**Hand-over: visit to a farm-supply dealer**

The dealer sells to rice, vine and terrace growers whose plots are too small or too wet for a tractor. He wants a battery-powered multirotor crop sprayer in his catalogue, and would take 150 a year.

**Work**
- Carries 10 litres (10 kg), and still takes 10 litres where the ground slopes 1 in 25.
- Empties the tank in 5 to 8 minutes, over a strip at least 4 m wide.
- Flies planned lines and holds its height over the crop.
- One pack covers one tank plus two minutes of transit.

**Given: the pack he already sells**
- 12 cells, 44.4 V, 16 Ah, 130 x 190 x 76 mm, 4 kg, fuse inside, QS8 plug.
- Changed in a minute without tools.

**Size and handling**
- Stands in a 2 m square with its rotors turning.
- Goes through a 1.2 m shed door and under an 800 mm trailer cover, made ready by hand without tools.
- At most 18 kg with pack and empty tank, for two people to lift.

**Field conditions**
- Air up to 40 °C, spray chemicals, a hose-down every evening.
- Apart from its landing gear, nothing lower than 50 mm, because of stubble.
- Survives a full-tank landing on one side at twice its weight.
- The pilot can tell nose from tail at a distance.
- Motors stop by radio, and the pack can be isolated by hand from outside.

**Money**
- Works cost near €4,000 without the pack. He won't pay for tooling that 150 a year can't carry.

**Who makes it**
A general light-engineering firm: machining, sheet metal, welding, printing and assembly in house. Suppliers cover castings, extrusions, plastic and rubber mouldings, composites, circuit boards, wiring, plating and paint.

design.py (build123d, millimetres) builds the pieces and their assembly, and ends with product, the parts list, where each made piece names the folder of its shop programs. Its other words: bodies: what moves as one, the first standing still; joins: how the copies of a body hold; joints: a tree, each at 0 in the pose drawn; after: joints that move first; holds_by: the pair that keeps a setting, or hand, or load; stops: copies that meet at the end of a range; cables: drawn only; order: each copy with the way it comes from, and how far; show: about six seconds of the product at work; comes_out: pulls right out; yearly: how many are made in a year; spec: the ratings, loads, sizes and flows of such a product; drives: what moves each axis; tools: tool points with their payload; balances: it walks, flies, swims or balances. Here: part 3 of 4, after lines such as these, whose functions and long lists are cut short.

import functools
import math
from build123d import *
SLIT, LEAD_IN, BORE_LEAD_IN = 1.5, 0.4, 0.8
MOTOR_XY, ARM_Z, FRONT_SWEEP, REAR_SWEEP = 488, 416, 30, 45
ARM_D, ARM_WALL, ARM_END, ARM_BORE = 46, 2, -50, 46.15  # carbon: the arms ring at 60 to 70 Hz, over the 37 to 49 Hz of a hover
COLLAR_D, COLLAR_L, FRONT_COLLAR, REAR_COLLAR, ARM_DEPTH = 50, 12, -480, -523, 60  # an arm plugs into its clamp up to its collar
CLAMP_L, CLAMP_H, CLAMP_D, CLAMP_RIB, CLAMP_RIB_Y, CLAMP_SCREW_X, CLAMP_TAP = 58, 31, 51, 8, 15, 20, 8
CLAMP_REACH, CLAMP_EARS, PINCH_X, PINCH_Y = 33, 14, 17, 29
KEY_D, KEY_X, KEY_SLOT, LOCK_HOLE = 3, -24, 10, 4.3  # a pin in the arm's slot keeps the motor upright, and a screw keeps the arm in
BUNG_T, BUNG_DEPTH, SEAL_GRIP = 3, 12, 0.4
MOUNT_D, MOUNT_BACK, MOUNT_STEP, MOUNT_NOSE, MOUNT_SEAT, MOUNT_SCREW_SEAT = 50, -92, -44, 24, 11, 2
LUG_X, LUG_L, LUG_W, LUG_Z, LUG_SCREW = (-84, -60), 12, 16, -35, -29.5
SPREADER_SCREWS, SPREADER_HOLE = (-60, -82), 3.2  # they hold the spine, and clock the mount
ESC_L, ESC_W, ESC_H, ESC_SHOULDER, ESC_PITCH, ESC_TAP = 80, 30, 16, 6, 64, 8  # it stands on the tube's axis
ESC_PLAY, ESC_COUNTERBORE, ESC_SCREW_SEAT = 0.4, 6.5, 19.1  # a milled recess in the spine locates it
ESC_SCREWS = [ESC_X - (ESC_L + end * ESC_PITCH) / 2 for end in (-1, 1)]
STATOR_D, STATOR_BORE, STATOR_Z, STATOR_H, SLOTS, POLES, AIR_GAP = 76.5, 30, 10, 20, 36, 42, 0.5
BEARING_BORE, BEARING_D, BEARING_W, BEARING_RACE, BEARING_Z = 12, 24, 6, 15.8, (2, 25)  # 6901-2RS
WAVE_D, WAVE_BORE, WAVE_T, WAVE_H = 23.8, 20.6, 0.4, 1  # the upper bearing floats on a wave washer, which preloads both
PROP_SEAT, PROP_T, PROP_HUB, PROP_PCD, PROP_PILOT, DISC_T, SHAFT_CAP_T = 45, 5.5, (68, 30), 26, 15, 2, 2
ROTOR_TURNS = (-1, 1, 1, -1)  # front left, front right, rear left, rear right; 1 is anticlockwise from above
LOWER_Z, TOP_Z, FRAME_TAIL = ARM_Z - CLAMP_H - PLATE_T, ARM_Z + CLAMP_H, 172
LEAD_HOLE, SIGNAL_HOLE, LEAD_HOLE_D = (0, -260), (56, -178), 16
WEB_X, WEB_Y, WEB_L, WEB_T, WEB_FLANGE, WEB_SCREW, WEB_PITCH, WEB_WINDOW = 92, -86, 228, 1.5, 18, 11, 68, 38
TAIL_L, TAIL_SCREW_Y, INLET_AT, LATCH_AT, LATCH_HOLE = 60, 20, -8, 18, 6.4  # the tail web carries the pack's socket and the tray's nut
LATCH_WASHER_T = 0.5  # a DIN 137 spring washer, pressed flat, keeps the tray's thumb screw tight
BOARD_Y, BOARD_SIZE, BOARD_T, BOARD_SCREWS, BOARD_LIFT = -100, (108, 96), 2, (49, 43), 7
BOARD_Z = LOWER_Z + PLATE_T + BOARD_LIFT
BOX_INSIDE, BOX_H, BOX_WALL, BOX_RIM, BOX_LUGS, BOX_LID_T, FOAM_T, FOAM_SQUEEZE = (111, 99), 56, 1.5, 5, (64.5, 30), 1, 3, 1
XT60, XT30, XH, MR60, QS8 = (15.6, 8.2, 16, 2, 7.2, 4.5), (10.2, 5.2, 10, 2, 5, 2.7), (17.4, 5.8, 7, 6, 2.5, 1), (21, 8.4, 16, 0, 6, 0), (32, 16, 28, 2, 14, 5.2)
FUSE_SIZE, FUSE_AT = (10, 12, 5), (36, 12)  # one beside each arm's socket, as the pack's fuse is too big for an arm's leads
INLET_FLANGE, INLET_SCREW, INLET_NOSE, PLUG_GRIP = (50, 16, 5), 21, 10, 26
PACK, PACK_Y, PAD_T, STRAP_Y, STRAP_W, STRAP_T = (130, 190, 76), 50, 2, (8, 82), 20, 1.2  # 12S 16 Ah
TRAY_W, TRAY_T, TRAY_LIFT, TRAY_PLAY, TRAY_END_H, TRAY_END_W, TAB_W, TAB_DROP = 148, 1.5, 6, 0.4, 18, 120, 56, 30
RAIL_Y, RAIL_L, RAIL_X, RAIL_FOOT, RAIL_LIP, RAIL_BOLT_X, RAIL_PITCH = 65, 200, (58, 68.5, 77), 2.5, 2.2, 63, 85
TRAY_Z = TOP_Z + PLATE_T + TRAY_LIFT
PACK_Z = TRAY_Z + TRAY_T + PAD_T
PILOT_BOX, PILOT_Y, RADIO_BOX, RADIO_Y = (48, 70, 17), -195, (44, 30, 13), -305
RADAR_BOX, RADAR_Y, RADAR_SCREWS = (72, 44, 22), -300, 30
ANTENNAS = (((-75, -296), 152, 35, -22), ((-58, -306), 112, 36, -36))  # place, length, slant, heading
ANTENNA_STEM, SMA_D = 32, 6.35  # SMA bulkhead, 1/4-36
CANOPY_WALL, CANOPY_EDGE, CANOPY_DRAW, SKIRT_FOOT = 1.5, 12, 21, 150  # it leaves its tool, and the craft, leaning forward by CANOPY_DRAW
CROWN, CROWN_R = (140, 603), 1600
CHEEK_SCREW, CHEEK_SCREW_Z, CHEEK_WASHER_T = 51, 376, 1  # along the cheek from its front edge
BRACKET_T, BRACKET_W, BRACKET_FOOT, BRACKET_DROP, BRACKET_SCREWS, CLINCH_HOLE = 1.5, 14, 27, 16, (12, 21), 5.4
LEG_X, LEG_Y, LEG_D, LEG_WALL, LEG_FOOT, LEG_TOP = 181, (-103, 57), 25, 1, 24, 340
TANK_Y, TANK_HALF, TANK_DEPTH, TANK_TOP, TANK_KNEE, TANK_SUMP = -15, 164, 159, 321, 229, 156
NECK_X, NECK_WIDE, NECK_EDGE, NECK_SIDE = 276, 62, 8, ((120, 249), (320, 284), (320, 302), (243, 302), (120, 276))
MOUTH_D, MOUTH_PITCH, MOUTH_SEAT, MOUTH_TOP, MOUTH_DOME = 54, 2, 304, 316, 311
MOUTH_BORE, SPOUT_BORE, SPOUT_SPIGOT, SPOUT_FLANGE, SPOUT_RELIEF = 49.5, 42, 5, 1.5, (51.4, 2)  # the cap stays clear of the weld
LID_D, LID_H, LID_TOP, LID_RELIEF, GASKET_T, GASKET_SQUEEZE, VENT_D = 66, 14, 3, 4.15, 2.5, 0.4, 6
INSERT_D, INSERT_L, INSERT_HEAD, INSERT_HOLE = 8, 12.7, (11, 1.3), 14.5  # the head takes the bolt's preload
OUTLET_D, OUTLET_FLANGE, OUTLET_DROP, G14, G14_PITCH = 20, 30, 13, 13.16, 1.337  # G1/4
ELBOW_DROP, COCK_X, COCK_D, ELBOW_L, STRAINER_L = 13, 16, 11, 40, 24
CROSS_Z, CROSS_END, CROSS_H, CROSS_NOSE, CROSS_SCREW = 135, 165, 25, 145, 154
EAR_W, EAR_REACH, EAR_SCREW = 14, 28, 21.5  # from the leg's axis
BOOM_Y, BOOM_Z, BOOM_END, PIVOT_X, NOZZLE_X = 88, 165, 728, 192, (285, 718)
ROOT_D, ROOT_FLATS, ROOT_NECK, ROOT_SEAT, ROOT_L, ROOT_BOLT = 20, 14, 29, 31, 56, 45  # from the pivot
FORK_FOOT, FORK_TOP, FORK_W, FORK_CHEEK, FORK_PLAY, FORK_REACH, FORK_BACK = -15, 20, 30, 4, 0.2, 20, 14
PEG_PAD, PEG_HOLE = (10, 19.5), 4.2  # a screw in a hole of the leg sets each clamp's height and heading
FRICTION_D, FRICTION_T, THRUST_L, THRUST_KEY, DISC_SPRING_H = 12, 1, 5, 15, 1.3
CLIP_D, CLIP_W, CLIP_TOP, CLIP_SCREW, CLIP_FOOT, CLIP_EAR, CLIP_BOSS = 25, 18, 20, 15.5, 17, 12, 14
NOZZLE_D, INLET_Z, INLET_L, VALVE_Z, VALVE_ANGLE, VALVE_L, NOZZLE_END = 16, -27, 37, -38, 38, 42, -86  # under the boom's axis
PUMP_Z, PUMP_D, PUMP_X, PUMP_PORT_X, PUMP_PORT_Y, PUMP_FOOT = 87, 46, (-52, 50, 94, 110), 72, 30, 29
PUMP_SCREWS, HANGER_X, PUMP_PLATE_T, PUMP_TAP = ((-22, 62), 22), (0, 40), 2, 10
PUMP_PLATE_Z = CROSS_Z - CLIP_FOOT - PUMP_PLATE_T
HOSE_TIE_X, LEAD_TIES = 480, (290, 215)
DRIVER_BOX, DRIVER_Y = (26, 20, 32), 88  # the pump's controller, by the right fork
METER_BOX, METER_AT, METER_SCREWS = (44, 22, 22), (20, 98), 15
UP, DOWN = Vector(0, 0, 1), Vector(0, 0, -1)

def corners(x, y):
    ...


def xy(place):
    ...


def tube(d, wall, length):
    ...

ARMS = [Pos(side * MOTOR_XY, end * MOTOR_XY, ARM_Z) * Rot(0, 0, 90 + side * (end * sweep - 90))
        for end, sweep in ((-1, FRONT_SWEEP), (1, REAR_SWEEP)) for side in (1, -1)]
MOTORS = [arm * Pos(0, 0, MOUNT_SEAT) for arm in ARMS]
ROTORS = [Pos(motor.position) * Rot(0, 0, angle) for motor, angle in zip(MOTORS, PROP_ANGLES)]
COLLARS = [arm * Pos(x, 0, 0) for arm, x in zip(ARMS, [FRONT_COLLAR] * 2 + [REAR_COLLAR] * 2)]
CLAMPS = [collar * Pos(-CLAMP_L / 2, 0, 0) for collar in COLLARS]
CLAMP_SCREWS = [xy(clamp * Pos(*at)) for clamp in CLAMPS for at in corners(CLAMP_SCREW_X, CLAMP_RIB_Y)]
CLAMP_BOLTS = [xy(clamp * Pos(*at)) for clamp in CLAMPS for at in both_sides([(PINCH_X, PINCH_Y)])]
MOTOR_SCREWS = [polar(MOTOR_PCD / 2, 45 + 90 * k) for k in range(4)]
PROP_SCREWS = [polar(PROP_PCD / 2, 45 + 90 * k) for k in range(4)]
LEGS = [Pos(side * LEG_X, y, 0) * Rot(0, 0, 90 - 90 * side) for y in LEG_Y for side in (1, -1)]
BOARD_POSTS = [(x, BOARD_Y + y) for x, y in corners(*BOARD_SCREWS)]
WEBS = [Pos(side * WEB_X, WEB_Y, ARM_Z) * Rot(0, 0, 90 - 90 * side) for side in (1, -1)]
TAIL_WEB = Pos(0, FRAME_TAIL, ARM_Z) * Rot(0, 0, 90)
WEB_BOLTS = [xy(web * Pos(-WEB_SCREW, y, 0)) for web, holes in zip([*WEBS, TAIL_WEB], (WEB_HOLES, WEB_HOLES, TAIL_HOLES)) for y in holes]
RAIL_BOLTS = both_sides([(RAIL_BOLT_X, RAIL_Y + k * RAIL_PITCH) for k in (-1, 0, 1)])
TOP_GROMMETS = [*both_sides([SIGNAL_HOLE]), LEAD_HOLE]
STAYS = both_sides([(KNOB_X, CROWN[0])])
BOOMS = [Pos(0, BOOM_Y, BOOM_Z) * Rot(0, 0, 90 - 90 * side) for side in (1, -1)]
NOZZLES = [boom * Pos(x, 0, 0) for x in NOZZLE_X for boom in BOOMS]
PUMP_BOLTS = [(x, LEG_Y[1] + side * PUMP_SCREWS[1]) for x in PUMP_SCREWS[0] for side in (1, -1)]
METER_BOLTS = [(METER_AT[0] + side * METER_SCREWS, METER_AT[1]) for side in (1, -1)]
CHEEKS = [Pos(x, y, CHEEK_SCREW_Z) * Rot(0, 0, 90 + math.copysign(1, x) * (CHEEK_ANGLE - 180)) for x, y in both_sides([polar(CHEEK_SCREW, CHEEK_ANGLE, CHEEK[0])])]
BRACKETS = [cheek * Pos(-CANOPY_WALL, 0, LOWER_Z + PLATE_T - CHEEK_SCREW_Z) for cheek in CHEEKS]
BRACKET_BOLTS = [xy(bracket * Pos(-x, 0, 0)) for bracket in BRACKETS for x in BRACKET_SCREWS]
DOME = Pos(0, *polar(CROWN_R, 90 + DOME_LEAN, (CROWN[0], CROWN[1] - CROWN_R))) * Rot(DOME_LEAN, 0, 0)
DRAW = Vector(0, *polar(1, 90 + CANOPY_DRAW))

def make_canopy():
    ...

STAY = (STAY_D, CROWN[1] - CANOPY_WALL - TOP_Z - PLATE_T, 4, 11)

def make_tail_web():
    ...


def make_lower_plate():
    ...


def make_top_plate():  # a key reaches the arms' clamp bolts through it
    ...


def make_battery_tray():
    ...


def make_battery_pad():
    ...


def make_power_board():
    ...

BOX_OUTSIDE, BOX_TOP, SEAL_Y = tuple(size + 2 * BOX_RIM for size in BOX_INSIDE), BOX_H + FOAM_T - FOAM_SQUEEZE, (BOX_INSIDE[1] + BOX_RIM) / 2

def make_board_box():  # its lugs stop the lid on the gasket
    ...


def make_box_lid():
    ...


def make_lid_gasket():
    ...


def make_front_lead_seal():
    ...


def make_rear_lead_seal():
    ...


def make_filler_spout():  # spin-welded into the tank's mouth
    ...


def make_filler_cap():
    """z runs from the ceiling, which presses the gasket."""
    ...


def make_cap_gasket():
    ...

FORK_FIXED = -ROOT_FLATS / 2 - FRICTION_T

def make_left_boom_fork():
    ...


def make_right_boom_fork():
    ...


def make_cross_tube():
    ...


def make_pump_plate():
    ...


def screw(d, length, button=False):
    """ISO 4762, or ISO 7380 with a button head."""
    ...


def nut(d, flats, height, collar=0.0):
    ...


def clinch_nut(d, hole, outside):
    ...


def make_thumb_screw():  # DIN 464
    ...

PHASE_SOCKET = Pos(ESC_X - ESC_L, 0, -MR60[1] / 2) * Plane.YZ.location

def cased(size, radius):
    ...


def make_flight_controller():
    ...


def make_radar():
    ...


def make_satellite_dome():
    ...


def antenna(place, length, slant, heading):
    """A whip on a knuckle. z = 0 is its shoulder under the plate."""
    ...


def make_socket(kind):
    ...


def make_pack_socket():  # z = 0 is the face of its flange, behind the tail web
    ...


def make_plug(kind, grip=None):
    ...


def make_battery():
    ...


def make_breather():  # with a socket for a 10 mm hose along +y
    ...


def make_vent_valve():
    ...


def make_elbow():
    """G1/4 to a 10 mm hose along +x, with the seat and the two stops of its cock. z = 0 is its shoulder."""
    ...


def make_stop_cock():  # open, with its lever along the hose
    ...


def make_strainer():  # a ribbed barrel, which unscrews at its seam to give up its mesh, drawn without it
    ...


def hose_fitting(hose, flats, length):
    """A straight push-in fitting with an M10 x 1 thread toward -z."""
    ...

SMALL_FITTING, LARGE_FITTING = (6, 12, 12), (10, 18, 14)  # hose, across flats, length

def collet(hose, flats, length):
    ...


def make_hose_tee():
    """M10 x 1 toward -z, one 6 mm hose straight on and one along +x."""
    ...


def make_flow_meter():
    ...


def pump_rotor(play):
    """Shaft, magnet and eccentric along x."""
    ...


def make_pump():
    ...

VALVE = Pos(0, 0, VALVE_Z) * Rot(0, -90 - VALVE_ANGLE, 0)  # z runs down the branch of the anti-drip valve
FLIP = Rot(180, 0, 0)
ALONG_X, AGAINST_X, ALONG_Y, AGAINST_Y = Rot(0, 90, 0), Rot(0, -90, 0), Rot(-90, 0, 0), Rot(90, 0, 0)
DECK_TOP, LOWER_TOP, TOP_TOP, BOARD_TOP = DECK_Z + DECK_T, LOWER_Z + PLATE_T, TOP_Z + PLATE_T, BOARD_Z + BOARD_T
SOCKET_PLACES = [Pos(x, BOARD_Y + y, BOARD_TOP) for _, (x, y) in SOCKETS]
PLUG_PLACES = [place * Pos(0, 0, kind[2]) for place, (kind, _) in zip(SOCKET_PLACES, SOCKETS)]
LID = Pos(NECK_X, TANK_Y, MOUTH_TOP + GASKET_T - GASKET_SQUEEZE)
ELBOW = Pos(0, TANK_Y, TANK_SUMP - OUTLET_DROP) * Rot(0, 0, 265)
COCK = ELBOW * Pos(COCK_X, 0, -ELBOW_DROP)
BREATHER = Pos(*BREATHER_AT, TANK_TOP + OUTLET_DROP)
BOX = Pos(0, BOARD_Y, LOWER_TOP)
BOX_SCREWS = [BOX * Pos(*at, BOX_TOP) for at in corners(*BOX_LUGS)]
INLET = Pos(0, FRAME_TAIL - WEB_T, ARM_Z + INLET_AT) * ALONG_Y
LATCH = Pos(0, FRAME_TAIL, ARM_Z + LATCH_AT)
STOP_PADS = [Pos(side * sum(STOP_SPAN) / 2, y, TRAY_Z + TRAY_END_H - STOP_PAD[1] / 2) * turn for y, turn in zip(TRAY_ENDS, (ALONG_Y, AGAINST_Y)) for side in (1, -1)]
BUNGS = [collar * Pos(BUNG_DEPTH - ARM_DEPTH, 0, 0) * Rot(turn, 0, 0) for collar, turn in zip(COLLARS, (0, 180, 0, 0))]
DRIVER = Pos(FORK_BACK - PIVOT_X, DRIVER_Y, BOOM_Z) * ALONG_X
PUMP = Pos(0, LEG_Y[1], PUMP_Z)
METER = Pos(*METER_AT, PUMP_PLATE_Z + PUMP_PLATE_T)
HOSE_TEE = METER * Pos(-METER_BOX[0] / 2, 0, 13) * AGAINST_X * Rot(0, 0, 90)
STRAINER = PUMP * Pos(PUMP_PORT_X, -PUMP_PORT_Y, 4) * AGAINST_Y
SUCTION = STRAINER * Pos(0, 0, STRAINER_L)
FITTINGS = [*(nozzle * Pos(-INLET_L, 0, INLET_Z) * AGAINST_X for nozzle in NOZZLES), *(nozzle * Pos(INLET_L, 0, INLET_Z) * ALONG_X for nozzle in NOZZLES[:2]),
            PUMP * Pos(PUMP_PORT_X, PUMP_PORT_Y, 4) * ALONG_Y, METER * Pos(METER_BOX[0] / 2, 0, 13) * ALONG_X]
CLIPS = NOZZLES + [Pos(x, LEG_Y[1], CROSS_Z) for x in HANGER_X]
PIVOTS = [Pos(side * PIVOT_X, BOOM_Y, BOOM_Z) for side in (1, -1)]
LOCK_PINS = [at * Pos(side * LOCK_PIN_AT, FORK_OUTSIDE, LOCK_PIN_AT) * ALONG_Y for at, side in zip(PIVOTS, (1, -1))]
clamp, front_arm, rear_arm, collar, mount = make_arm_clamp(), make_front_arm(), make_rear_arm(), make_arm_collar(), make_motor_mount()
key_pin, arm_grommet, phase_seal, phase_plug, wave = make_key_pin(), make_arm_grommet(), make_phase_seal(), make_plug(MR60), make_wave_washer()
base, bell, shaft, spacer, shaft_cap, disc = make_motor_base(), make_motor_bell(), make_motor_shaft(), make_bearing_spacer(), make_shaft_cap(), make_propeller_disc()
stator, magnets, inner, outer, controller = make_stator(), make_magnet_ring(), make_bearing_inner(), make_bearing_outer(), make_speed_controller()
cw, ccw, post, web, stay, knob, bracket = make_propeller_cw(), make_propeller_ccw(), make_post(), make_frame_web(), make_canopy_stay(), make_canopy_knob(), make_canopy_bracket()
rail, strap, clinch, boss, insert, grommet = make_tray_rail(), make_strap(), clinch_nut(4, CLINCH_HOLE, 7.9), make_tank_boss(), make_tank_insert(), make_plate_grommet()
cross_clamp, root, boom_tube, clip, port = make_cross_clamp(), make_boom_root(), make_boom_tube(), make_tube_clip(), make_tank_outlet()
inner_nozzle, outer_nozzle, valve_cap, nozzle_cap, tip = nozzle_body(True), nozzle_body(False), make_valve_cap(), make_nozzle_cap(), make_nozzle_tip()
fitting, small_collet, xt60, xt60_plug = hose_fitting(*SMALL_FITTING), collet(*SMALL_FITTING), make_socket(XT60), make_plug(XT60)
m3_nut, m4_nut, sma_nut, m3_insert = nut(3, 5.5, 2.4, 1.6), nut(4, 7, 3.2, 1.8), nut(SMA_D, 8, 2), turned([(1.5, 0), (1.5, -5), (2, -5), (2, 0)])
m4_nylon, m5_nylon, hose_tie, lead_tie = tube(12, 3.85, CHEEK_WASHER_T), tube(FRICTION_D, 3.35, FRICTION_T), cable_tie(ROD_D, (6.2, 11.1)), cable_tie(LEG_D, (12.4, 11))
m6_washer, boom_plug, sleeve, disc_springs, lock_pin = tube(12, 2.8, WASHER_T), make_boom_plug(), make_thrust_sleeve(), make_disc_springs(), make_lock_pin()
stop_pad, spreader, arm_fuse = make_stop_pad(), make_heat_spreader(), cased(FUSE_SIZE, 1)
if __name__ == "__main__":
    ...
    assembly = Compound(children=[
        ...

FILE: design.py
        BREATHER * make_breather(),  # Breather-1
        ELBOW * make_elbow(),  # Outlet elbow-1
        COCK * make_stop_cock(),  # Stop cock-1
        Pos(NECK_X, TANK_Y, MOUTH_SEAT) * make_filler_spout(),  # Filler spout-1
        LID * make_filler_cap(),  # Filler cap-1
        LID * Pos(0, 0, -GASKET_T) * make_cap_gasket(),  # Cap gasket-1
        LID * make_vent_valve(),  # Vent valve-1

        Pos(-CROSS_END, LEG_Y[1], CROSS_Z) * ALONG_X * make_cross_tube(),  # Cross tube-1
        *[at * Pos(0, 0, CROSS_Z) * cross_clamp for at in LEGS[2:]],  # Cross clamp
        *[at * Pos(CROSS_SCREW - LEG_X, 0, CROSS_Z - CROSS_H / 2) * FLIP * screw(3, 25) for at in LEGS[2:]],  # Cross tube screw
        *[at * Pos(EAR_SCREW, -EAR_W / 2, CROSS_Z) * AGAINST_Y * screw(4, 14) for at in LEGS[2:]],  # Cross clamp screw
        *[at * Pos(0, -PEG_PAD[1], CROSS_Z) * AGAINST_Y * screw(4, 10, True) for at in LEGS[2:]],  # Cross clamp peg screw
        *[at * clip for at in CLIPS[4:]],  # Tube clip
        *[at * Pos(0, -CLIP_EAR / 2, CLIP_SCREW) * AGAINST_Y * screw(3, 12) for at in CLIPS],  # Clip screw
        Pos(0, 0, PUMP_PLATE_Z) * make_pump_plate(),  # Pump plate-1
        *[Pos(x, LEG_Y[1], PUMP_PLATE_Z) * FLIP * screw(6, 10, True) for x in HANGER_X],  # Hanger screw

        *[Pos(*at, PUMP_PLATE_Z + PUMP_PLATE_T) * screw(4, 10) for at in PUMP_BOLTS],  # Pump screw
        PUMP * make_pump(),  # Pump-1
        PUMP * pump_rotor(0),  # Pump rotor-1
        STRAINER * make_strainer(),  # Strainer-1
        SUCTION * hose_fitting(*LARGE_FITTING),  # Suction fitting-1
        SUCTION * Pos(0, 0, LARGE_FITTING[2]) * collet(*LARGE_FITTING),  # Suction collet-1
        METER * make_flow_meter(),  # Flow meter-1
        *[Pos(*at, PUMP_PLATE_Z) * FLIP * screw(3, 8, True) for at in METER_BOLTS],  # Meter screw
        HOSE_TEE * make_hose_tee(),  # Hose tee-1
        *[at * fitting for at in FITTINGS],  # Hose fitting
        *[at * Pos(0, 0, SMALL_FITTING[2]) * small_collet for at in FITTINGS],  # Hose collet

        Pos(LEG_X, LEG_Y[1], BOOM_Z) * make_left_boom_fork(),  # Left boom fork-1
        Pos(-LEG_X, LEG_Y[1], BOOM_Z) * make_right_boom_fork(),  # Right boom fork-1
        *[Pos(side * (LEG_X - EAR_SCREW), LEG_Y[1] - EAR_W / 2, BOOM_Z) * AGAINST_Y * screw(4, 14) for side in (1, -1)],  # Fork screw
        *[Pos(side * LEG_X, LEG_Y[1] - PEG_PAD[1], BOOM_Z) * AGAINST_Y * screw(4, 10, True) for side in (1, -1)],  # Fork peg screw
        DRIVER * cased((*DRIVER_BOX[:2], PAD_T), 2),  # Pump controller pad-1
        DRIVER * Pos(0, 0, PAD_T) * cased(DRIVER_BOX, 2),  # Pump controller-1
        *[at * lock_pin for at in LOCK_PINS],  # Lock pin
        *[at * Pos(0, -FORK_FIXED, 0) * ALONG_Y * sleeve for at in PIVOTS],  # Thrust sleeve
        *[at * Pos(0, THRUST_L - FORK_FIXED, 0) * ALONG_Y * disc_springs for at in PIVOTS],  # Disc spring washer
        *[at * Pos(0, THRUST_L + DISC_SPRING_H - FORK_FIXED, 0) * ALONG_Y * screw(5, 30) for at in PIVOTS],  # Pivot bolt
        *[at * Pos(0, side * (ROOT_FLATS + FRICTION_T) / 2 - FRICTION_T / 2, 0) * ALONG_Y * m5_nylon for at in PIVOTS for side in (1, -1)],  # Friction washer
        *[at * Pos(PIVOT_X, 0, 0) * ALONG_X * root for at in BOOMS],  # Boom root
        *[at * Pos(PIVOT_X + ROOT_SEAT, 0, 0) * ALONG_X * boom_tube for at in BOOMS],  # Boom tube
        *[at * Pos(BOOM_END, 0, 0) * ALONG_X * boom_plug for at in BOOMS],  # Boom plug
        *[at * Pos(PIVOT_X + ROOT_BOLT, 0, ROOT_D / 2) * screw(3, 25, True) for at in BOOMS],  # Root bolt
        *[at * Pos(PIVOT_X + ROOT_BOLT, 0, -ROOT_D / 2) * FLIP * m3_nut for at in BOOMS],  # Root nut
        *[at * inner_nozzle for at in NOZZLES[:2]],  # Inner nozzle
        *[at * outer_nozzle for at in NOZZLES[2:]],  # Outer nozzle
        *[at * VALVE * Pos(0, 0, VALVE_L) * valve_cap for at in NOZZLES],  # Drip valve
        *[at * Pos(0, 0, NOZZLE_END) * tip for at in NOZZLES],  # Nozzle tip
        *[at * Pos(0, 0, NOZZLE_END) * nozzle_cap for at in NOZZLES],  # Nozzle cap
        *[at * Pos(HOSE_TIE_X, 0, 0) * ALONG_X * hose_tie for at in BOOMS],  # Hose tie
        *[Pos(-LEG_X, LEG_Y[1], z) * Rot(0, 0, -90) * lead_tie for z in LEAD_TIES],  # Lead tie

        Pos(0, 0, LOWER_Z) * make_lower_plate(),  # Lower plate-1
        *[at * clamp for at in CLAMPS],  # Arm clamp
        *[at * Pos(KEY_X, 0, -CLAMP_H) * key_pin for at in CLAMPS],  # Arm key pin
        *[Pos(*at, LOWER_Z) * FLIP * screw(4, 8, True) for at in CLAMP_SCREWS],  # Clamp foot screw
        *[Pos(*at, TOP_TOP) * screw(4, 8, True) for at in CLAMP_SCREWS],  # Clamp head screw
        *[Pos(*at, ARM_Z + CLAMP_EARS / 2) * screw(4, 14) for at in CLAMP_BOLTS],  # Clamp bolt
        *[Pos(*xy(at), TOP_TOP) * screw(4, 12, True) for at in CLAMPS],  # Arm lock screw
        *[at * web for at in WEBS],  # Frame web
        TAIL_WEB * make_tail_web(),  # Tail web-1
        *[Pos(*at, LOWER_TOP + WEB_T) * clinch for at in WEB_BOLTS],  # Web foot nut
        *[Pos(*at, TOP_Z - WEB_T) * FLIP * clinch for at in WEB_BOLTS],  # Web head nut
        *[Pos(*at, LOWER_Z) * FLIP * screw(4, 6, True) for at in WEB_BOLTS],  # Web foot screw
        *[Pos(*at, TOP_TOP) * screw(4, 6, True) for at in WEB_BOLTS],  # Web head screw
        *[at * grommet for at in (Pos(*LEAD_HOLE, LOWER_Z), *(Pos(*hole, TOP_Z) for hole in TOP_GROMMETS))],  # Plate grommet
        Pos(0, 0, TOP_Z) * make_top_plate(),  # Top plate-1
        BOX * make_board_box(),  # Board box-1
        *[at * m3_insert for at in BOX_SCREWS],  # Box insert
        BOX * Pos(0, -SEAL_Y, BOX_H) * AGAINST_Y * make_front_lead_seal(),  # Front lead seal-1
        BOX * Pos(0, SEAL_Y, BOX_H) * AGAINST_Y * make_rear_lead_seal(),  # Rear lead seal-1
        BOX * Pos(0, 0, BOX_TOP) * make_box_lid(),  # Box lid-1
        BOX * Pos(0, 0, BOX_TOP) * make_lid_gasket(),  # Lid gasket-1
        *[at * Pos(0, 0, BOX_LID_T) * screw(3, 6, True) for at in BOX_SCREWS],  # Lid screw
        *[Pos(*at, LOWER_Z) * FLIP * m3_nut for at in BOARD_POSTS],  # Board nut
        *[Pos(*at, BOARD_TOP) * screw(3, 16, True) for at in BOARD_POSTS],  # Board screw
        Pos(0, BOARD_Y, BOARD_Z) * make_power_board(),  # Power board-1
        INLET * make_pack_socket(),  # Pack socket-1
        *[INLET * Pos(side * INLET_SCREW, 0, WEB_T) * screw(3, 6, True) for side in (1, -1)],  # Pack socket screw
        *[Pos(x, BOARD_Y + y, BOARD_TOP) * arm_fuse for x, y in corners(*FUSE_AT)],  # Arm fuse
        *[at * xt60 for at in SOCKET_PLACES[:4]],  # Arm socket
        SOCKET_PLACES[4] * make_socket(XT30),  # Pump socket-1
        SOCKET_PLACES[5] * make_socket(XH),  # Signal socket-1
        INLET * Pos(0, 0, INLET_NOSE) * make_plug(QS8, PLUG_GRIP),  # Pack plug-1
        *[at * xt60_plug for at in PLUG_PLACES[:4]],  # Arm plug
        PLUG_PLACES[4] * make_plug(XT30),  # Pump plug-1
        PLUG_PLACES[5] * make_plug(XH),  # Signal plug-1
        Pos(0, PILOT_Y, TOP_TOP) * cased((*PILOT_BOX[:2], PAD_T), 4),  # Controller pad-1
        Pos(0, PILOT_Y, TOP_TOP + PAD_T) * make_flight_controller(),  # Flight controller-1
        Pos(0, RADIO_Y, LOWER_TOP) * cased((*RADIO_BOX[:2], PAD_T), 3),  # Receiver pad-1
        Pos(0, RADIO_Y, LOWER_TOP + PAD_T) * cased(RADIO_BOX, 3),  # Receiver-1
        Pos(0, RADAR_Y, LOWER_Z) * FLIP * make_radar(),  # Height radar-1
        *[Pos(side * RADAR_SCREWS, RADAR_Y, LOWER_TOP) * screw(3, 8, True) for side in (1, -1)],  # Radar screw
        Pos(*ANTENNAS[0][0], LOWER_Z) * antenna(*ANTENNAS[0]),  # Telemetry antenna-1
        Pos(*ANTENNAS[1][0], LOWER_Z) * antenna(*ANTENNAS[1]),  # Control antenna-1
        *[Pos(*whip[0], LOWER_TOP) * sma_nut for whip in ANTENNAS],  # Antenna nut
        *[Pos(0, RAIL_Y, TOP_TOP) * Rot(0, 0, turn) * rail for turn in (0, 180)],  # Tray rail
        *[Pos(*at, TOP_TOP + RAIL_FOOT) * screw(3, 10, True) for at in RAIL_BOLTS],  # Rail screw
        *[Pos(*at, TOP_Z) * FLIP * m3_nut for at in RAIL_BOLTS],  # Rail nut
        LATCH * Pos(0, -WEB_T, 0) * AGAINST_Y * clinch_nut(5, LATCH_HOLE, 8.7),  # Tray nut-1
        LATCH * Pos(0, TRAY_T, 0) * ALONG_Y * tube(10, 2.35, LATCH_WASHER_T),  # Tray lock washer-1
        LATCH * Pos(0, TRAY_T + LATCH_WASHER_T, 0) * ALONG_Y * make_thumb_screw(),  # Tray screw-1
        Pos(0, 0, TRAY_Z) * make_battery_tray(),  # Battery tray-1
        Pos(0, PACK_Y, TRAY_Z + TRAY_T) * make_battery_pad(),  # Battery pad-1
        *[at * stop_pad for at in STOP_PADS],  # Stop pad
        Pos(0, PACK_Y, PACK_Z) * make_battery(),  # Battery-1
        *[Pos(0, y, PACK_Z) * strap for y in STRAP_Y],  # Battery strap

        *[at * front_arm for at in ARMS[:2]],  # Front arm
        *[at * rear_arm for at in ARMS[2:]],  # Rear arm
        *[at * ALONG_X * collar for at in COLLARS],  # Arm collar
        *[at * Plane.YZ.location * arm_grommet for at in BUNGS],  # Arm grommet
        *[at * Plane.YZ.offset(ARM_END - BUNG_T).location * phase_seal for at in ARMS],  # Phase seal
        *[at * spreader for at in ARMS],  # Heat spreader
        *[at * controller for at in ARMS],  # Speed controller
        *[at * PHASE_SOCKET * Pos(0, 0, MR60[2]) * phase_plug for at in ARMS],  # Phase plug
        *[at * mount for at in ARMS],  # Motor mount
        *[at * Pos(x, 0, ESC_SCREW_SEAT) * screw(3, 10, True) for at in ARMS for x in ESC_SCREWS],  # Controller screw
        *[at * Pos(x, 0, MOUNT_D / 2) * screw(3, 10, True) for at in ARMS for x in SPREADER_SCREWS],  # Spreader screw
        *[at * Pos(x, -LUG_W / 2, LUG_SCREW) * AGAINST_Y * screw(4, 16) for at in ARMS for x in LUG_X],  # Mount screw
        *[at * Pos(*spot, MOUNT_SCREW_SEAT) * FLIP * screw(4, 16) for at in ARMS for spot in MOTOR_SCREWS],  # Motor screw
        *[at * base for at in MOTORS],  # Motor base
        *[at * Pos(0, 0, STATOR_Z) * stator for at in MOTORS],  # Stator
        *[at * Pos(0, 0, z) * outer for at in MOTORS for z in BEARING_Z],  # Bearing outer ring
        *[at * Pos(0, 0, BEARING_Z[1] - WAVE_H) * wave for at in MOTORS],  # Wave washer
        *[at * Pos(0, 0, z) * inner for at in ROTORS for z in BEARING_Z],  # Bearing inner ring
        *[at * Pos(0, 0, BEARING_Z[0] + BEARING_W) * spacer for at in ROTORS],  # Bearing spacer
        *[at * bell for at in ROTORS],  # Motor bell
        *[at * magnets for at in ROTORS],  # Magnet ring
        *[at * shaft for at in ROTORS],  # Motor shaft
        *[at * Pos(0, 0, BEARING_Z[0]) * shaft_cap for at in ROTORS],  # Shaft cap
        *[at * Pos(0, 0, BEARING_Z[0] - SHAFT_CAP_T) * FLIP * screw(5, 10, True) for at in ROTORS],  # Shaft screw
        *[at * Pos(0, 0, PROP_SEAT) * cw for at, turn in zip(ROTORS, ROTOR_TURNS) if turn < 0],  # Propeller CW
        *[at * Pos(0, 0, PROP_SEAT) * ccw for at, turn in zip(ROTORS, ROTOR_TURNS) if turn > 0],  # Propeller CCW
        *[at * Pos(0, 0, PROP_SEAT + PROP_T) * disc for at in ROTORS],  # Propeller disc
        *[at * Pos(*spot, PROP_SEAT + PROP_T + DISC_T) * screw(4, 16, True) for at in ROTORS for spot in PROP_SCREWS],  # Propeller screw

        *[at * bracket for at in BRACKETS],  # Canopy bracket
        *[at * Pos(-CANOPY_WALL - BRACKET_T, 0, 0) * AGAINST_X * clinch for at in CHEEKS],  # Clinch nut
        *[Pos(*at, LOWER_Z) * FLIP * screw(3, 8, True) for at in BRACKET_BOLTS],  # Bracket screw
        *[Pos(*at, LOWER_TOP + BRACKET_T) * m3_nut for at in BRACKET_BOLTS],  # Bracket nut
        *[Pos(*at, TOP_TOP) * stay for at in STAYS],  # Canopy stay
        *[Pos(*at, TOP_Z) * FLIP * screw(4, 10, True) for at in STAYS],  # Stay screw
        Pos() * make_canopy(),  # Canopy-1
        DOME * make_satellite_dome(),  # Satellite dome-1
        DOME * Pos(0, 0, -CANOPY_WALL - 0.03) * FLIP * nut(10, 16, 5),  # Dome nut-1
        *[at * ALONG_X * m4_nylon for at in CHEEKS],  # Canopy washer
        *[at * Pos(CHEEK_WASHER_T, 0, 0) * ALONG_X * screw(4, 8, True) for at in CHEEKS],  # Canopy screw
        *[Pos(*at, CROWN[1]) * knob for at in STAYS],  # Canopy knob
    ])


# ---- The product

def copies(name, *numbers):
    return [f"{name}-{n}" for n in numbers]


def every(name, count):
    return copies(name, *range(1, count + 1))


def of(name, each, k):
    """The copies that belong to the k-th arm or side, where each has that many."""
    return copies(name, *range(each * k + 1, each * k + each + 1))


def point(place, *at):
    return [round(v, 2) for v in (place * Pos(*at)).position]


def way(place, *along):
    return [round(v, 5) for v in (place * Pos(*along)).position - place.position]


def thread(male, d, pitch, start, end):
    return {"male": male, "d": d, "pitch": pitch, "from": list(start), "to": list(end)}


def made(name, material, finish, **more):
    return {name: {"folder": name.lower().replace(" ", "_"), "material": material, "finish": finish, **more}}


def bought(name, what, finish, material, grams, *threads, **more):
    return {name: {"bought": what, "finish": finish, "material": material, "grams": grams, **({"threads": list(threads)} if threads else {}), **more}}


ALU, SHEET, STRONG, DARK, BLACK = "aluminium 6061-T6", "aluminium 5052-H32", "aluminium 7075-T6", "#18191b plastic", "#1e1f22 anodised aluminium"
# Every screw in a tapped hole is set in medium threadlocker, which no join names
FASTENERS = {
    "ISO7380 M3x6": ["Lid screw", "Pack socket screw"], "ISO7380 M3x8": ["Meter screw", "Radar screw", "Bracket screw"], "ISO7380 M3x10": ["Controller screw", "Spreader screw", "Rail screw"],
    "ISO7380 M3x16": ["Board screw"], "ISO7380 M3x25": ["Skid bolt", "Root bolt"], "ISO7380 M3x35": ["Tee bolt"], "ISO4762 M3x12": ["Clip screw"], "ISO4762 M3x25": ["Cross tube screw"],
    "ISO7380 M4x6": ["Web foot screw", "Web head screw"], "ISO7380 M4x8": ["Clamp foot screw", "Clamp head screw", "Canopy screw"],
    "ISO7380 M4x10": ["Stay screw", "Fork peg screw", "Cross clamp peg screw"], "ISO7380 M4x12": ["Arm lock screw"], "ISO7380 M4x16": ["Propeller screw"], "ISO4762 M4x10": ["Pump screw"],
    "ISO4762 M4x14": ["Cross clamp screw", "Fork screw", "Clamp bolt"], "ISO4762 M4x16": ["Mount screw", "Motor screw"], "ISO4762 M4x40": ["Leg bolt"],
    "ISO7380 M5x10": ["Shaft screw"], "ISO7380 M5x12": ["Post head screw"], "ISO7380 M5x16": ["Socket screw"], "ISO4762 M5x12": ["Post foot screw"],
    "ISO4762 M5x30": ["Pivot bolt"], "ISO7380 M6x10": ["Hanger screw"], "ISO4762 M6x35": ["Tank bolt"], "ISO7089 M6": ["Tank washer"], "ISO2338 3x10": ["Arm key pin"],
    "ISO10511 M3": ["Tee nut", "Skid nut", "Root nut", "Bracket nut", "Board nut", "Rail nut"], "ISO10511 M4": ["Leg nut"], "ISO4035 M10x1": ["Dome nut"],
    "CLINCH M4": ["Clinch nut", "Web foot nut", "Web head nut"], "CLINCH M5": ["Tray nut"], "DIN137 M5": ["Tray lock washer"]}
MOTOR_UNIT = "frameless outrunner motor 8120, 100 rpm/V, 44.4 V 2000 W"
BEARING_UNIT = "ball bearing 6901-2RS, 12 x 24 x 6, sealed on both sides and greased for life"
PUMP_UNIT = "diaphragm pump with brushless motor, 44.4 V 60 W, 5 l/min, IP67, with a bypass valve in its head that opens at 3.5 bar"
COCK_UNIT = "push-in swivel elbow G1/4 with its own seal and a quarter-turn stop cock, for 10 mm hose"
ARM_TUBE, CARBON, GLOSS = "roll-wrapped carbon tube 46 x 42, 110 GPa along it, ground to h9, cut and drilled, {} long", "carbon fibre", "#1c1d20 plastic"
FITTING_UNIT, SUCTION_UNIT = "push-in fitting M10x1 for 6 mm hose", "push-in fitting M10x1 for 10 mm hose"
M10_MALE = thread(True, 10, 1, (0, 0, 0), (0, 0, -6))


def nozzle_threads(*sides):
    return [thread(False, 3, 0.5, (0, SLIT / 2, CLIP_SCREW), (0, CLIP_EAR / 2, CLIP_SCREW)), thread(True, NOZZLE_D, 1.5, (0, 0, NOZZLE_END + 13), (0, 0, NOZZLE_END)),
            thread(True, NOZZLE_D - 1, 1, point(VALVE, 0, 0, VALVE_L - 9), point(VALVE, 0, 0, VALVE_L)),
            *(thread(False, 10, 1, (side * INLET_L, 0, INLET_Z), (side * (INLET_L - 7), 0, INLET_Z)) for side in sides)]


PIECES = {
    **made("Canopy", "ASA", "#d9dcdc paint"),
    **{k: v for name in ("Canopy bracket", "Frame web", "Tail web", "Battery tray", "Box lid") for k, v in made(name, SHEET, BLACK).items()},
    **made("Canopy knob", "stainless steel 303", "blackened steel", threads=[thread(True, 4, 0.7, (0, 0, -2), (0, 0, -10))]),
    **made("Canopy stay", ALU, BLACK, threads=[thread(False, 4, 0.7, (0, 0, STAY[1]), (0, 0, STAY[1] - STAY[3]))]),
    **{k: v for name in ("Lower plate", "Top plate", "Chassis plate") for k, v in made(name, STRONG, BLACK).items()},
    **made("Arm clamp", "aluminium 6063-T6", BLACK),
    **{k: v for name in ("Post", "Motor mount", "Motor base", "Motor bell", "Propeller disc", "Leg socket", "Leg", "Rear leg", "Cross beam",
                         "Cross clamp", "Left boom fork", "Right boom fork", "Boom root", "Tube clip", "Pump plate") for k, v in made(name, ALU, BLACK).items()},
    **{k: v for name in ("Skid", "Cross tube", "Boom tube") for k, v in made(name, STRONG, BLACK).items()},
    **{k: v for name in ("Motor shaft", "Bearing spacer") for k, v in made(name, "stainless steel 303", "stainless steel").items()},
    **made("Shaft cap", "stainless steel 304", "stainless steel"), **made("Thrust sleeve", "stainless steel 304", "stainless steel"),
    **made("Arm collar", ALU, "#b8965a anodised aluminium"),
    **{k: v for name in ("Skid tee", "Tray rail", "Board box") for k, v in made(name, "PA12", DARK).items()},
    **{k: v for name in ("Arm grommet", "Phase seal", "Front lead seal", "Rear lead seal") for k, v in made(name, "rubber EPDM", "black rubber").items()},
    **made("Front skid cap", "rubber EPDM", "#d0302a rubber", folder="skid_cap"), **made("Rear skid cap", "rubber EPDM", "#4a4a4a rubber", folder="skid_cap"),
    **made("Tank", "HDPE", "#ead9cc plastic"),
    **made("Filler spout", "HDPE", "#ead9cc plastic", threads=[thread(True, MOUTH_D, MOUTH_PITCH, (0, 0, SPOUT_FLANGE + SPOUT_RELIEF[1]), (0, 0, MOUTH_TOP - MOUTH_SEAT))]),
    **made("Tank boss", "HDPE", "#ead9cc plastic"),
    **made("Tank outlet", "HDPE", DARK), **made("Breather port", "HDPE", DARK, folder="tank_outlet"),
    **made("Filler cap", "acetal (POM)", "#1f5f8f plastic", threads=[thread(False, MOUTH_D, MOUTH_PITCH, (0, 0, LID_TOP - LID_H), (0, 0, -4))]),
    **made("Cap gasket", "rubber EPDM", "black rubber"), **{k: v for name in ("Battery pad", "Stop pad", "Lid gasket") for k, v in made(name, "foam", "black foam").items()},
    **made("Power board", "FR4", "black"),
    **made("Heat spreader", "aluminium 6063-T6", BLACK),
    **{name: {"bought": size, "material": "stainless steel 304", "finish": "blackened steel"} for size, names in FASTENERS.items() for name in names},
    "Box insert": {"bought": "INSERT M3x5"}, **bought("Canopy washer", "nylon washer 4.3 x 12 x 1", "white plastic", "PA6", 0.1),
    **bought("Tank insert", "headed heat-set insert M6 x 12.7, knurl 8.7, for a hole of 8", "brass", "brass", 3.4, thread(False, 6, 1, (0, 0, 0), (0, 0, -INSERT_L))),
    **bought("Front arm", ARM_TUBE.format(ARM_END - FRONT_COLLAR + ARM_DEPTH), GLOSS, CARBON, 210),
    **bought("Rear arm", ARM_TUBE.format(ARM_END - REAR_COLLAR + ARM_DEPTH), GLOSS, CARBON, 228),
    **bought("Propeller CW", "carbon propeller 30 x 10 inch, clockwise, balanced", GLOSS, CARBON, 97),
    **bought("Propeller CCW", "carbon propeller 30 x 10 inch, anticlockwise, balanced", GLOSS, CARBON, 97),
    **bought("Wave washer", "wave spring washer 23.8 x 20.6 x 0.4, three waves, 1.6 high, 40 N at 1", "stainless steel", "stainless spring steel 301", 0.35, flexible=True),
    **bought("Tray screw", "knurled thumb screw DIN 464 M5 x 10", "stainless steel", "stainless steel 303", 14, thread(True, 5, 0.8, (0, 0, 0), (0, 0, -10))),
    **bought("Lock pin", "ball lock pin 6 x 30 with push button", "stainless steel", "stainless steel 303", 14),
    **{name: {"bought": BEARING_UNIT, "material": "bearing steel 100Cr6", "finish": "steel"} for name in ("Bearing outer ring", "Bearing inner ring")},
    **bought("Friction washer", "nylon friction washer 5.3 x 12 x 1", "white plastic", "PA6", 0.1),
    **bought("Disc spring washer", "two nested disc springs 12 x 5.2 x 0.6, 1000 N", "blackened steel", "stainless spring steel 301", 0.9),
    **bought("Plate grommet", "open grommet for a 16 mm hole in 1.5 mm sheet", "black rubber", "rubber EPDM", 0.8),
    **bought("Breather", "swivel tank breather G1/4 with roll-over ball and seal, for 10 mm hose", DARK, "acetal (POM)", 7, thread(True, G14, G14_PITCH, (0, 0, 0), (0, 0, -9))),
    **bought("Stator", MOTOR_UNIT, "copper", "copper", 250), **bought("Magnet ring", MOTOR_UNIT, "#26282c paint", "steel", 160),
    **bought("Speed controller", "potted brushless speed controller 12S 80 A, with MR60 socket", BLACK, "aluminium", 85,
             *(thread(False, 3, 0.5, (x, 0, ESC_H), (x, 0, ESC_H - ESC_TAP)) for x in ESC_SCREWS)),
    **bought("Phase plug", "MR60 plug, three poles of 60 A", "#e8b820 plastic", "PA6", 4),
    **bought("Pump controller", "potted brushless speed controller 12S 5 A", DARK, "ABS", 24), **bought("Pump controller pad", "double-sided foam pad 26 x 20", "grey foam", "foam", 0.3),
    **bought("Battery", "lithium polymer battery 12S 44.4 V 16 Ah 15C, with slow 150 A fuse, protection board and thermistor", "#2b3a55 plastic", "lithium polymer", 4000),
    **bought("Battery strap", "hook-and-loop strap 20 x 500", "#b02a24 fabric", "fabric", 9, flexible=True),
    **bought("Hose tie", "cable tie 100 x 3", DARK, "PA6", 0.3, flexible=True), **bought("Lead tie", "cable tie 140 x 3", DARK, "PA6", 0.4, flexible=True),
    **bought("Flight controller", "flight controller 5 V 2 W, IP65, with two supply inputs, a separately fed auxiliary rail, gyroscopes, accelerometers and barometer", BLACK, "aluminium", 75),
    **bought("Controller pad", "double-sided damping foam pad 48 x 70", "grey foam", "foam", 1), **bought("Receiver pad", "double-sided foam pad 44 x 30", "grey foam", "foam", 1),
    **bought("Receiver", "potted radio control and telemetry receiver 5 V 1 W", DARK, "ABS", 22),
    **bought("Height radar", "radar altimeter 24 GHz 5 V 1.5 W", DARK, "ABS", 70, *(thread(False, 3, 0.5, (s * RADAR_SCREWS, 0, 0), (s * RADAR_SCREWS, 0, 7)) for s in (1, -1))),
    **bought("Satellite dome", "GNSS receiver with compass 5 V 0.5 W, M10x1 stud and peg with their own seal", "#8d9296 plastic", "ASA", 32, thread(True, 10, 1, (0, 0, 0), (0, 0, -10))),
    **bought("Telemetry antenna", "whip antenna 868 MHz, SMA bulkhead", DARK, "TPU", 16, thread(True, SMA_D, 0.706, (0, 0, 0), (0, 0, 8))),
    **bought("Control antenna", "whip antenna 2.4 GHz, SMA bulkhead", DARK, "TPU", 12, thread(True, SMA_D, 0.706, (0, 0, 0), (0, 0, 8))),
    **bought("Antenna nut", "SMA bulkhead nut 1/4-36", "brass", "brass", 0.4, thread(False, SMA_D, 0.706, (0, 0, 0), (0, 0, 2))),
    **bought("Pack socket", "QS8 panel socket with sealed solder cups, 110 A, 300 A peak", DARK, "PA6", 24, *(thread(False, 3, 0.5, (s * INLET_SCREW, 0, 0), (s * INLET_SCREW, 0, -INLET_FLANGE[2])) for s in (1, -1))),
    **bought("Pack plug", "QS8-S anti-spark plug 110 A, 300 A peak", "#c0302c plastic", "PA6", 24),
    **bought("Arm fuse", "surface-mounted fuse 60 A, 75 V DC", "white plastic", "PA6-GF30", 1.5),
    **bought("Arm socket", "XT60 socket 60 A", "#e8b820 plastic", "PA6", 3.5), **bought("Arm plug", "XT60 plug 60 A", "#e8b820 plastic", "PA6", 3.5),
    **bought("Pump socket", "XT30 socket 30 A", "#e8b820 plastic", "PA6", 1), **bought("Pump plug", "XT30 plug 30 A", "#e8b820 plastic", "PA6", 1),
    **bought("Signal socket", "JST XH socket, 6 pins", "white plastic", "PA6", 0.4), **bought("Signal plug", "JST XH plug, 6 pins", "white plastic", "PA6", 0.3),
    **bought("Pump", PUMP_UNIT, DARK, "PA6-GF30", 280, *(thread(False, 4, 0.7, (x, y - LEG_Y[1], PUMP_FOOT), (x, y - LEG_Y[1], PUMP_FOOT - PUMP_TAP)) for x, y in PUMP_BOLTS),
             *(thread(False, 10, 1, (PUMP_PORT_X, s * PUMP_PORT_Y, 4), (PUMP_PORT_X, s * (PUMP_PORT_Y - 7), 4)) for s in (1, -1))),
    **bought("Pump rotor", PUMP_UNIT, "steel", "steel", 90),
    **bought("Flow meter", "turbine flow meter 5 V, 0.3 to 6 l/min", DARK, "acetal (POM)", 24,
             *(thread(False, 10, 1, (s * METER_BOX[0] / 2, 0, 13), (s * (METER_BOX[0] / 2 - 7), 0, 13)) for s in (1, -1)),
             *(thread(False, 3, 0.5, (s * METER_SCREWS, 0, 0), (s * METER_SCREWS, 0, 7)) for s in (1, -1))),

    **bought("Outlet elbow", COCK_UNIT, "#1e4f86 plastic", "acetal (POM)", 12, thread(True, G14, G14_PITCH, (0, 0, 0), (0, 0, 9))),
    **bought("Stop cock", COCK_UNIT, DARK, "acetal (POM)", 2),
    **bought("Boom plug", "ribbed end plug for 16 x 1 tube", DARK, "LDPE", 0.7),
    **bought("Strainer", "in-line strainer M10x1 with its own seals, 100 mesh", DARK, "acetal (POM)", 9, M10_MALE, thread(False, 10, 1, (0, 0, STRAINER_L), (0, 0, STRAINER_L - 7))),
    **bought("Vent valve", "silicone umbrella vent valve", "#1f5f8f rubber", "silicone", 0.2),
    **bought("Hose tee", "push-in run tee M10x1 for 6 mm hose", DARK, "acetal (POM)", 6, M10_MALE),
    **bought("Hose fitting", FITTING_UNIT, "brass", "brass", 7, M10_MALE), **bought("Hose collet", FITTING_UNIT, "#2a62b8 plastic", "acetal (POM)", 0.5),
    **bought("Suction fitting", SUCTION_UNIT, "#1e5f96 plastic", "acetal (POM)", 5, M10_MALE), **bought("Suction collet", SUCTION_UNIT, "#2a7ab8 plastic", "acetal (POM)", 1),
    **bought("Inner nozzle", "nozzle body with a clamp for 16 mm tube, two inlets and a valve branch", DARK, "acetal (POM)", 38, *nozzle_threads(-1, 1)),
    **bought("Outer nozzle", "nozzle body with a clamp for 16 mm tube, one inlet and a valve branch", DARK, "acetal (POM)", 35, *nozzle_threads(-1)),
    **bought("Drip valve", "diaphragm check valve cap, opens at 0.7 bar", DARK, "acetal (POM)", 8, thread(False, NOZZLE_D - 1, 1, (0, 0, -8), (0, 0, 0))),
    **bought("Nozzle cap", "nozzle cap M16x1.5", "#1c8a55 plastic", "acetal (POM)", 6, thread(False, NOZZLE_D, 1.5, (0, 0, 12), (0, 0, 0))),
    **bought("Nozzle tip", "keyed flat fan tip 110 degrees, size 01", "#c0302c plastic", "acetal (POM)", 1.5),
}

ROTOR_NAMES, BOOM_NAMES = ("front left rotor", "front right rotor", "rear left rotor", "rear right rotor"), ("left boom", "right boom")
PROPELLERS = ["Propeller CW-1", "Propeller CCW-1", "Propeller CCW-2", "Propeller CW-2"]
TUBES = every("Front arm", 2) + every("Rear arm", 2)
FORKS, REAR_LEGS, PIN_NAMES, PIN_OUT = ["Left boom fork-1", "Right boom fork-1"], every("Rear leg", 2), ("left lock pin", "right lock pin"), FORK_W + 10
WEB_NAMES = [*every("Frame web", 2), "Tail web-1"]
WEB_NUTS = [(1, 2, 3, 4), (5, 6, 7, 8), (9, 10)]
NOZZLE_BODIES = every("Inner nozzle", 2) + every("Outer nozzle", 2)
BOARD_SOCKETS = [*every("Arm socket", 4), "Pump socket-1", "Signal socket-1"]
BOARD_PLUGS = [name.replace("socket", "plug") for name in BOARD_SOCKETS]

BODIES = {
    "frame": [],
    **{name: [PROPELLERS[k], *of("Bearing inner ring", 2, k), *of("Propeller screw", 4, k),
              *(f"{piece}-{k + 1}" for piece in ("Bearing spacer", "Motor bell", "Magnet ring", "Motor shaft", "Shaft cap", "Shaft screw", "Propeller disc"))]
       for k, name in enumerate(ROTOR_NAMES)},
    **{name: [*(f"{piece}-{k + 1}" for piece in ("Boom root", "Boom tube", "Boom plug", "Root bolt", "Root nut", "Hose tie", "Inner nozzle", "Outer nozzle")), *of("Friction washer", 2, k),
              *(f"{piece}-{n}" for piece in ("Clip screw", "Drip valve", "Nozzle tip", "Nozzle cap") for n in (k + 1, k + 3)),
              *(f"{piece}-{n}" for piece in ("Hose fitting", "Hose collet") for n in (k + 1, k + 3, k + 5))]
       for k, name in enumerate(BOOM_NAMES)},
    **{name: [f"Lock pin-{k + 1}"] for k, name in enumerate(PIN_NAMES)},
    "pump shaft": ["Pump rotor-1"],
    "stop cock": ["Stop cock-1"],
    "filler cap": ["Filler cap-1", "Cap gasket-1", "Vent valve-1"],
}

# The motors' glue is retaining compound, and the tank's welds are spin welds.
JOINS = [
    *(join for k in range(4) for n in [k + 1] for join in (
        [f"Stator-{n}", f"Motor base-{n}", "glue"], [f"Magnet ring-{n}", f"Motor bell-{n}", "glue"], [f"Motor shaft-{n}", f"Motor bell-{n}", "glue"],
        [f"Bearing outer ring-{2 * k + 1}", f"Motor base-{n}", "glue"], [f"Arm grommet-{n}", TUBES[k], "press"], [f"Phase seal-{n}", f"Motor mount-{n}", "glue"],
        [f"Phase plug-{n}", f"Speed controller-{n}", "press"], [f"Motor mount-{n}", TUBES[k], "clamp"], [f"Arm collar-{n}", TUBES[k], "glue"],
        [f"Arm clamp-{n}", TUBES[k], "clamp"], [f"Arm key pin-{n}", f"Arm clamp-{n}", "press"], [f"Box insert-{n}", "Board box-1", "press"],
        [f"Plate grommet-{n}", "Top plate-1" if k else "Lower plate-1", "snap"], [f"Friction washer-{n}", f"Boom root-{k // 2 + 1}", "glue"], [f"Stop pad-{n}", "Battery tray-1", "glue"],
        [f"Tank boss-{n}", "Tank-1", "weld"], [f"Tank insert-{n}", f"Tank boss-{n}", "press"], [NOZZLE_BODIES[k], f"Boom tube-{k % 2 + 1}", "clamp"])),
    *(join for k in (1, 2) for join in (
        [f"Front skid cap-{k}", f"Skid-{k}", "press"], [f"Rear skid cap-{k}", f"Skid-{k}", "press"],
        [f"Cross clamp-{k}", f"Rear leg-{k}", "clamp"], [FORKS[k - 1], f"Rear leg-{k}", "clamp"], [f"Tube clip-{k}", "Cross tube-1", "clamp"],
        [f"Boom plug-{k}", f"Boom tube-{k}", "press"], [f"Hose tie-{k}", f"Boom tube-{k}", "tie"], [f"Lead tie-{k}", "Rear leg-2", "tie"],
        [f"Clinch nut-{k}", f"Canopy bracket-{k}", "press"], [f"Battery strap-{k}", "Battery-1", "tie"], [f"Battery strap-{k}", "Battery tray-1", "tie"])),
    *([f"Web {end} nut-{n}", web, "press"] for web, numbers in zip(WEB_NAMES, WEB_NUTS) for n in numbers for end in ("foot", "head")), ["Tray nut-1", "Tail web-1", "press"],
    *([part, "Power board-1", "solder"] for part in BOARD_SOCKETS + every("Arm fuse", 4)), *([plug, socket, "press"] for plug, socket in zip(BOARD_PLUGS, BOARD_SOCKETS)),
    ["Pack plug-1", "Pack socket-1", "press"], ["Front lead seal-1", "Board box-1", "glue"], ["Rear lead seal-1", "Board box-1", "glue"], ["Lid gasket-1", "Box lid-1", "glue"],
    ["Tank outlet-1", "Tank-1", "weld"], ["Breather port-1", "Tank-1", "weld"],
    ["Filler spout-1", "Tank-1", "weld"], ["Vent valve-1", "Filler cap-1", "snap"], ["Cap gasket-1", "Filler cap-1", "snap"],
    ["Controller pad-1", "Top plate-1", "glue"], ["Flight controller-1", "Controller pad-1", "glue"], ["Receiver pad-1", "Lower plate-1", "glue"],
    ["Receiver-1", "Receiver pad-1", "glue"], ["Battery pad-1", "Battery tray-1", "glue"],
    ["Pump controller pad-1", "Right boom fork-1", "glue"], ["Pump controller-1", "Pump controller pad-1", "glue"],
]


def put(names, along=(0, 0, 1), travel=60, **more):
    return {"put": [names] if isinstance(names, str) else list(names), "from": list(along), "travel": travel, **more}


def group(name, first, *steps):
    return {"group": name, "steps": [{"put": [first] if isinstance(first, str) else first}, *steps]}


def motor_steps(k):
    n, (lower, upper) = k + 1, zip(of("Bearing outer ring", 2, k), of("Bearing inner ring", 2, k))
    return [group(f"bell {n}", f"Motor bell-{n}", put(f"Motor shaft-{n}"), put(f"Magnet ring-{n}", DOWN)),
            group(f"motor {n}", f"Motor base-{n}", put(lower, DOWN), put(f"Bearing spacer-{n}"), put(f"Wave washer-{n}"), put(upper), put(f"Stator-{n}"), put(f"@bell {n}"),
                  put(f"Shaft cap-{n}", DOWN), put(f"Shaft screw-{n}", DOWN))]


def arm_steps(k):
    """On the bench the motor is plugged to its controller, and this is screwed into its heat spreader. They go into the tube together."""
    n, out, back = k + 1, way(ARMS[k], 1, 0, 0), way(ARMS[k], -1, 0, 0)
    return [*motor_steps(k), group(f"drive {n}", f"Motor mount-{n}", put(f"@motor {n}"), put(of("Motor screw", 4, k), DOWN), put(f"Phase seal-{n}", back)),
            group(f"controller {n}", f"Speed controller-{n}", put(f"Phase plug-{n}", out, 80)),
            group(f"spreader {n}", f"Heat spreader-{n}", {"put": [f"@controller {n}"], "path": [[0, 0, -2], way(ARMS[k], 200, 0, 0)]}, put(of("Controller screw", 2, k))),
            group(f"arm {n}", TUBES[k], put(f"Arm collar-{n}", back, 80), put(f"Arm grommet-{n}", back, 20), put([f"@spreader {n}", f"@drive {n}"], out, 250),
                  put(of("Spreader screw", 2, k)), put(of("Mount screw", 2, k), way(ARMS[k], 0, -1, 0))),
            put(f"@arm {n}", out, 80)]


def web_steps(k):
    return [put(copies("Web foot nut", *WEB_NUTS[k]), UP, 10), put(copies("Web head nut", *WEB_NUTS[k]), DOWN, 10)]


def fitting_step(k):
    return put([f"Hose fitting-{k + 1}", f"Hose collet-{k + 1}"], way(FITTINGS[k], 0, 0, 1), 12)


def nozzle_steps(k):
    n = k + 1
    return [group(f"nozzle {n}", NOZZLE_BODIES[k], put(f"Nozzle tip-{n}", DOWN), put(f"Nozzle cap-{n}", DOWN),
                  put(f"Drip valve-{n}", way(NOZZLES[k] * VALVE, 0, 0, 1), 20), *(fitting_step(i) for i in ((k, k + 4) if k < 2 else (k,))))]


def boom_steps(k):
    n, out = k + 1, way(BOOMS[k], 1, 0, 0)
    return [*nozzle_steps(k), *nozzle_steps(k + 2),
            group(f"boom {n}", f"Boom tube-{n}", put(f"Boom root-{n}", way(BOOMS[k], -1, 0, 0)), put(f"Root bolt-{n}"), put(f"Root nut-{n}", DOWN),
                  put(f"@nozzle {n}", out, 520), put(f"Boom plug-{n}", out, 20), put(f"@nozzle {n + 2}", out, 80), put(copies("Clip screw", n, n + 2), way(BOOMS[k], 0, -1, 0)),
                  put(f"Friction washer-{2 * n - 1}", (0, 1, 0)), put(f"Friction washer-{2 * n}", (0, -1, 0))),
            put(f"@boom {n}", out), *(put(f"{piece}-{n}", (0, 1, 0)) for piece in ("Thrust sleeve", "Disc spring washer", "Pivot bolt", "Lock pin"))]


def skid_steps(k):
    n, out, back = k + 1, way(LEGS[k], 1, 0, 0), way(LEGS[k], -1, 0, 0)
    return [group(f"skid {n}", f"Skid-{n}", put(f"Skid tee-{n}", (0, -1, 0), 170), put(f"Skid tee-{n + 2}", (0, 1, 0), 200), put(copies("Skid bolt", n, n + 2), out),
                  put(copies("Skid nut", n, n + 2), back), put(f"Front skid cap-{n}", (0, -1, 0)), put(f"Rear skid cap-{n}", (0, 1, 0))),
            put(f"@skid {n}", DOWN), put(copies("Tee bolt", n, n + 2), out), put(copies("Tee nut", n, n + 2), back)]


ORDER = [
    {"put": ["Chassis plate-1"]},
    *(step for k in (0, 1) for step in (group(f"beam {k + 1}", f"Cross beam-{k + 1}", put(f"Leg socket-{2 * k + 1}", (1, 0, 0)), put(f"Leg socket-{2 * k + 2}", (-1, 0, 0))),
                                        put(f"@beam {k + 1}", DOWN))),
    put(every("Socket screw", 4)),
    group("board", "Power board-1", put(every("Arm fuse", 4)), put(BOARD_SOCKETS)),
    group("box", "Board box-1", put(every("Box insert", 4)), put(["Front lead seal-1", "Rear lead seal-1"])),
    *(group(f"bracket {n}", f"Canopy bracket-{n}", put(f"Clinch nut-{n}", way(CHEEKS[n - 1], -1, 0, 0), 40)) for n in (1, 2)),
    *(group(f"web {k + 1}", WEB_NAMES[k], *web_steps(k)) for k in (0, 1)),
    group("tail web", "Tail web-1", *web_steps(2), put("Tray nut-1", (0, -1, 0), 30), put("Pack socket-1", (0, -1, 0)), put(every("Pack socket screw", 2), (0, 1, 0))),
    *(group(f"clamp {k + 1}", f"Arm clamp-{k + 1}", put(f"Arm key pin-{k + 1}", DOWN), put(of("Clamp bolt", 2, k))) for k in range(4)),
    group("lower plate", "Lower plate-1", put(every("Post", 4), DOWN), put(every("Post head screw", 4)), put("Plate grommet-1"),
          put("@box", UP, 80), put("@board", UP, 80), put(every("Board screw", 4), UP, 80), put(every("Board nut", 4), DOWN),
          *(put(f"@clamp {n}", UP, 80) for n in (1, 2, 3, 4)), put(every("Clamp foot screw", 16), DOWN),
          put("@web 1", UP, 80), put("@web 2", UP, 80), put("@tail web", UP, 80), put(every("Web foot screw", 10), DOWN),
          put("@bracket 1", way(CHEEKS[0], 1, 0, 0)), put("@bracket 2", way(CHEEKS[1], 1, 0, 0)), put(every("Bracket screw", 4), DOWN), put(every("Bracket nut", 4)),
          put("Height radar-1", DOWN), put(every("Radar screw", 2)), put("Receiver pad-1"), put("Receiver-1"),
          put("Telemetry antenna-1", DOWN), put("Control antenna-1", DOWN), put(every("Antenna nut", 2))),
    put("@lower plate"), put(every("Post foot screw", 4), DOWN),
    group("tank", "Tank-1", put(every("Tank boss", 4)), put("Tank outlet-1", DOWN), put("Filler spout-1"), put("Breather port-1"), put(every("Tank insert", 4)), put("Breather-1"),
          put(["Outlet elbow-1", "Stop cock-1"], DOWN)),
    put("@tank", DOWN, 100), put(every("Tank washer", 4)), put(every("Tank bolt", 4)),
    put(every("Leg", 2) + REAR_LEGS, DOWN),
    *(step for k, end in enumerate((-1, 1)) for step in (put(of("Leg bolt", 2, k), (0, end, 0), 45), put(of("Leg nut", 2, k), (0, -end, 0), 15))),
    put(FORKS, DOWN, 170), put(every("Fork peg screw", 2) + every("Fork screw", 2), (0, -1, 0), 20), put("Pump controller pad-1", (1, 0, 0), 20), put("Pump controller-1", (1, 0, 0), 20),
    group("pump", ["Pump-1", "Pump rotor-1"], put("Strainer-1", (0, -1, 0)), put(["Suction fitting-1", "Suction collet-1"], (0, -1, 0)), fitting_step(6)),
    group("meter", "Flow meter-1", fitting_step(7), put("Hose tee-1", (-1, 0, 0))),
    group("pump plate", "Pump plate-1", put(every("Tube clip", 2)), put(every("Hanger screw", 2), DOWN), put("@meter"), put(every("Meter screw", 2), DOWN),
          put("@pump", DOWN), put(every("Pump screw", 4))),
    group("cross tube", "Cross tube-1", put("@pump plate", (1, 0, 0), 240), put(copies("Clip screw", 5, 6), (0, -1, 0)), put("Cross clamp-1", (1, 0, 0)),
          put("Cross clamp-2", (-1, 0, 0)), put(every("Cross tube screw", 2), DOWN)),
    put("@cross tube", DOWN, 140), *(put([f"Cross clamp peg screw-{n}", f"Cross clamp screw-{n}"], (0, end, 0), 20) for n, end in ((1, -1), (2, 1))),
    *skid_steps(0), *skid_steps(1), *boom_steps(0), *boom_steps(1), {"put": every("Hose tie", 2) + every("Lead tie", 2), "in_place": "tied"},
    group("top plate", "Top plate-1", put(copies("Plate grommet", 2, 3, 4)), put(every("Tray rail", 2)), put(every("Rail screw", 6)), put(every("Rail nut", 6), DOWN),
          put(every("Canopy stay", 2)), put(every("Stay screw", 2), DOWN)),
    put("@top plate"), put(every("Clamp head screw", 16)), put(every("Web head screw", 10)), put("Controller pad-1"), put("Flight controller-1"),
    *(step for k in range(4) for step in arm_steps(k)), put(every("Arm lock screw", 4)),
    put(BOARD_PLUGS), group("lid", "Box lid-1", put("Lid gasket-1", DOWN)), put("@lid"), put(every("Lid screw", 4)),
    group("canopy", "Canopy-1", put("Satellite dome-1", way(DOME, 0, 0, 1)), put("Dome nut-1", way(DOME, 0, 0, -1), 20)),
    put("@canopy", [round(v, 5) for v in DRAW], 320),
    *(put(f"{piece}-{n}", way(CHEEKS[n - 1], 1, 0, 0), 20) for piece in ("Canopy washer", "Canopy screw") for n in (1, 2)), put(every("Canopy knob", 2)),
    put(PROPELLERS), put(every("Propeller disc", 4)), put(every("Propeller screw", 16)),
    group("filler cap", "Filler cap-1", put("Cap gasket-1", DOWN), put("Vent valve-1")), put("@filler cap"),
    group("pack", "Battery tray-1", put("Battery pad-1"), put(of("Stop pad", 2, 0), (0, 1, 0), 20), put(of("Stop pad", 2, 1), (0, -1, 0), 20), put("Battery-1"),
          {"put": every("Battery strap", 2), "in_place": "wound"}),
    put("@pack", (0, 1, 0), 320), put("Tray lock washer-1", (0, 1, 0)), put("Tray screw-1", (0, 1, 0)), put("Pack plug-1", (0, 1, 0)),
]
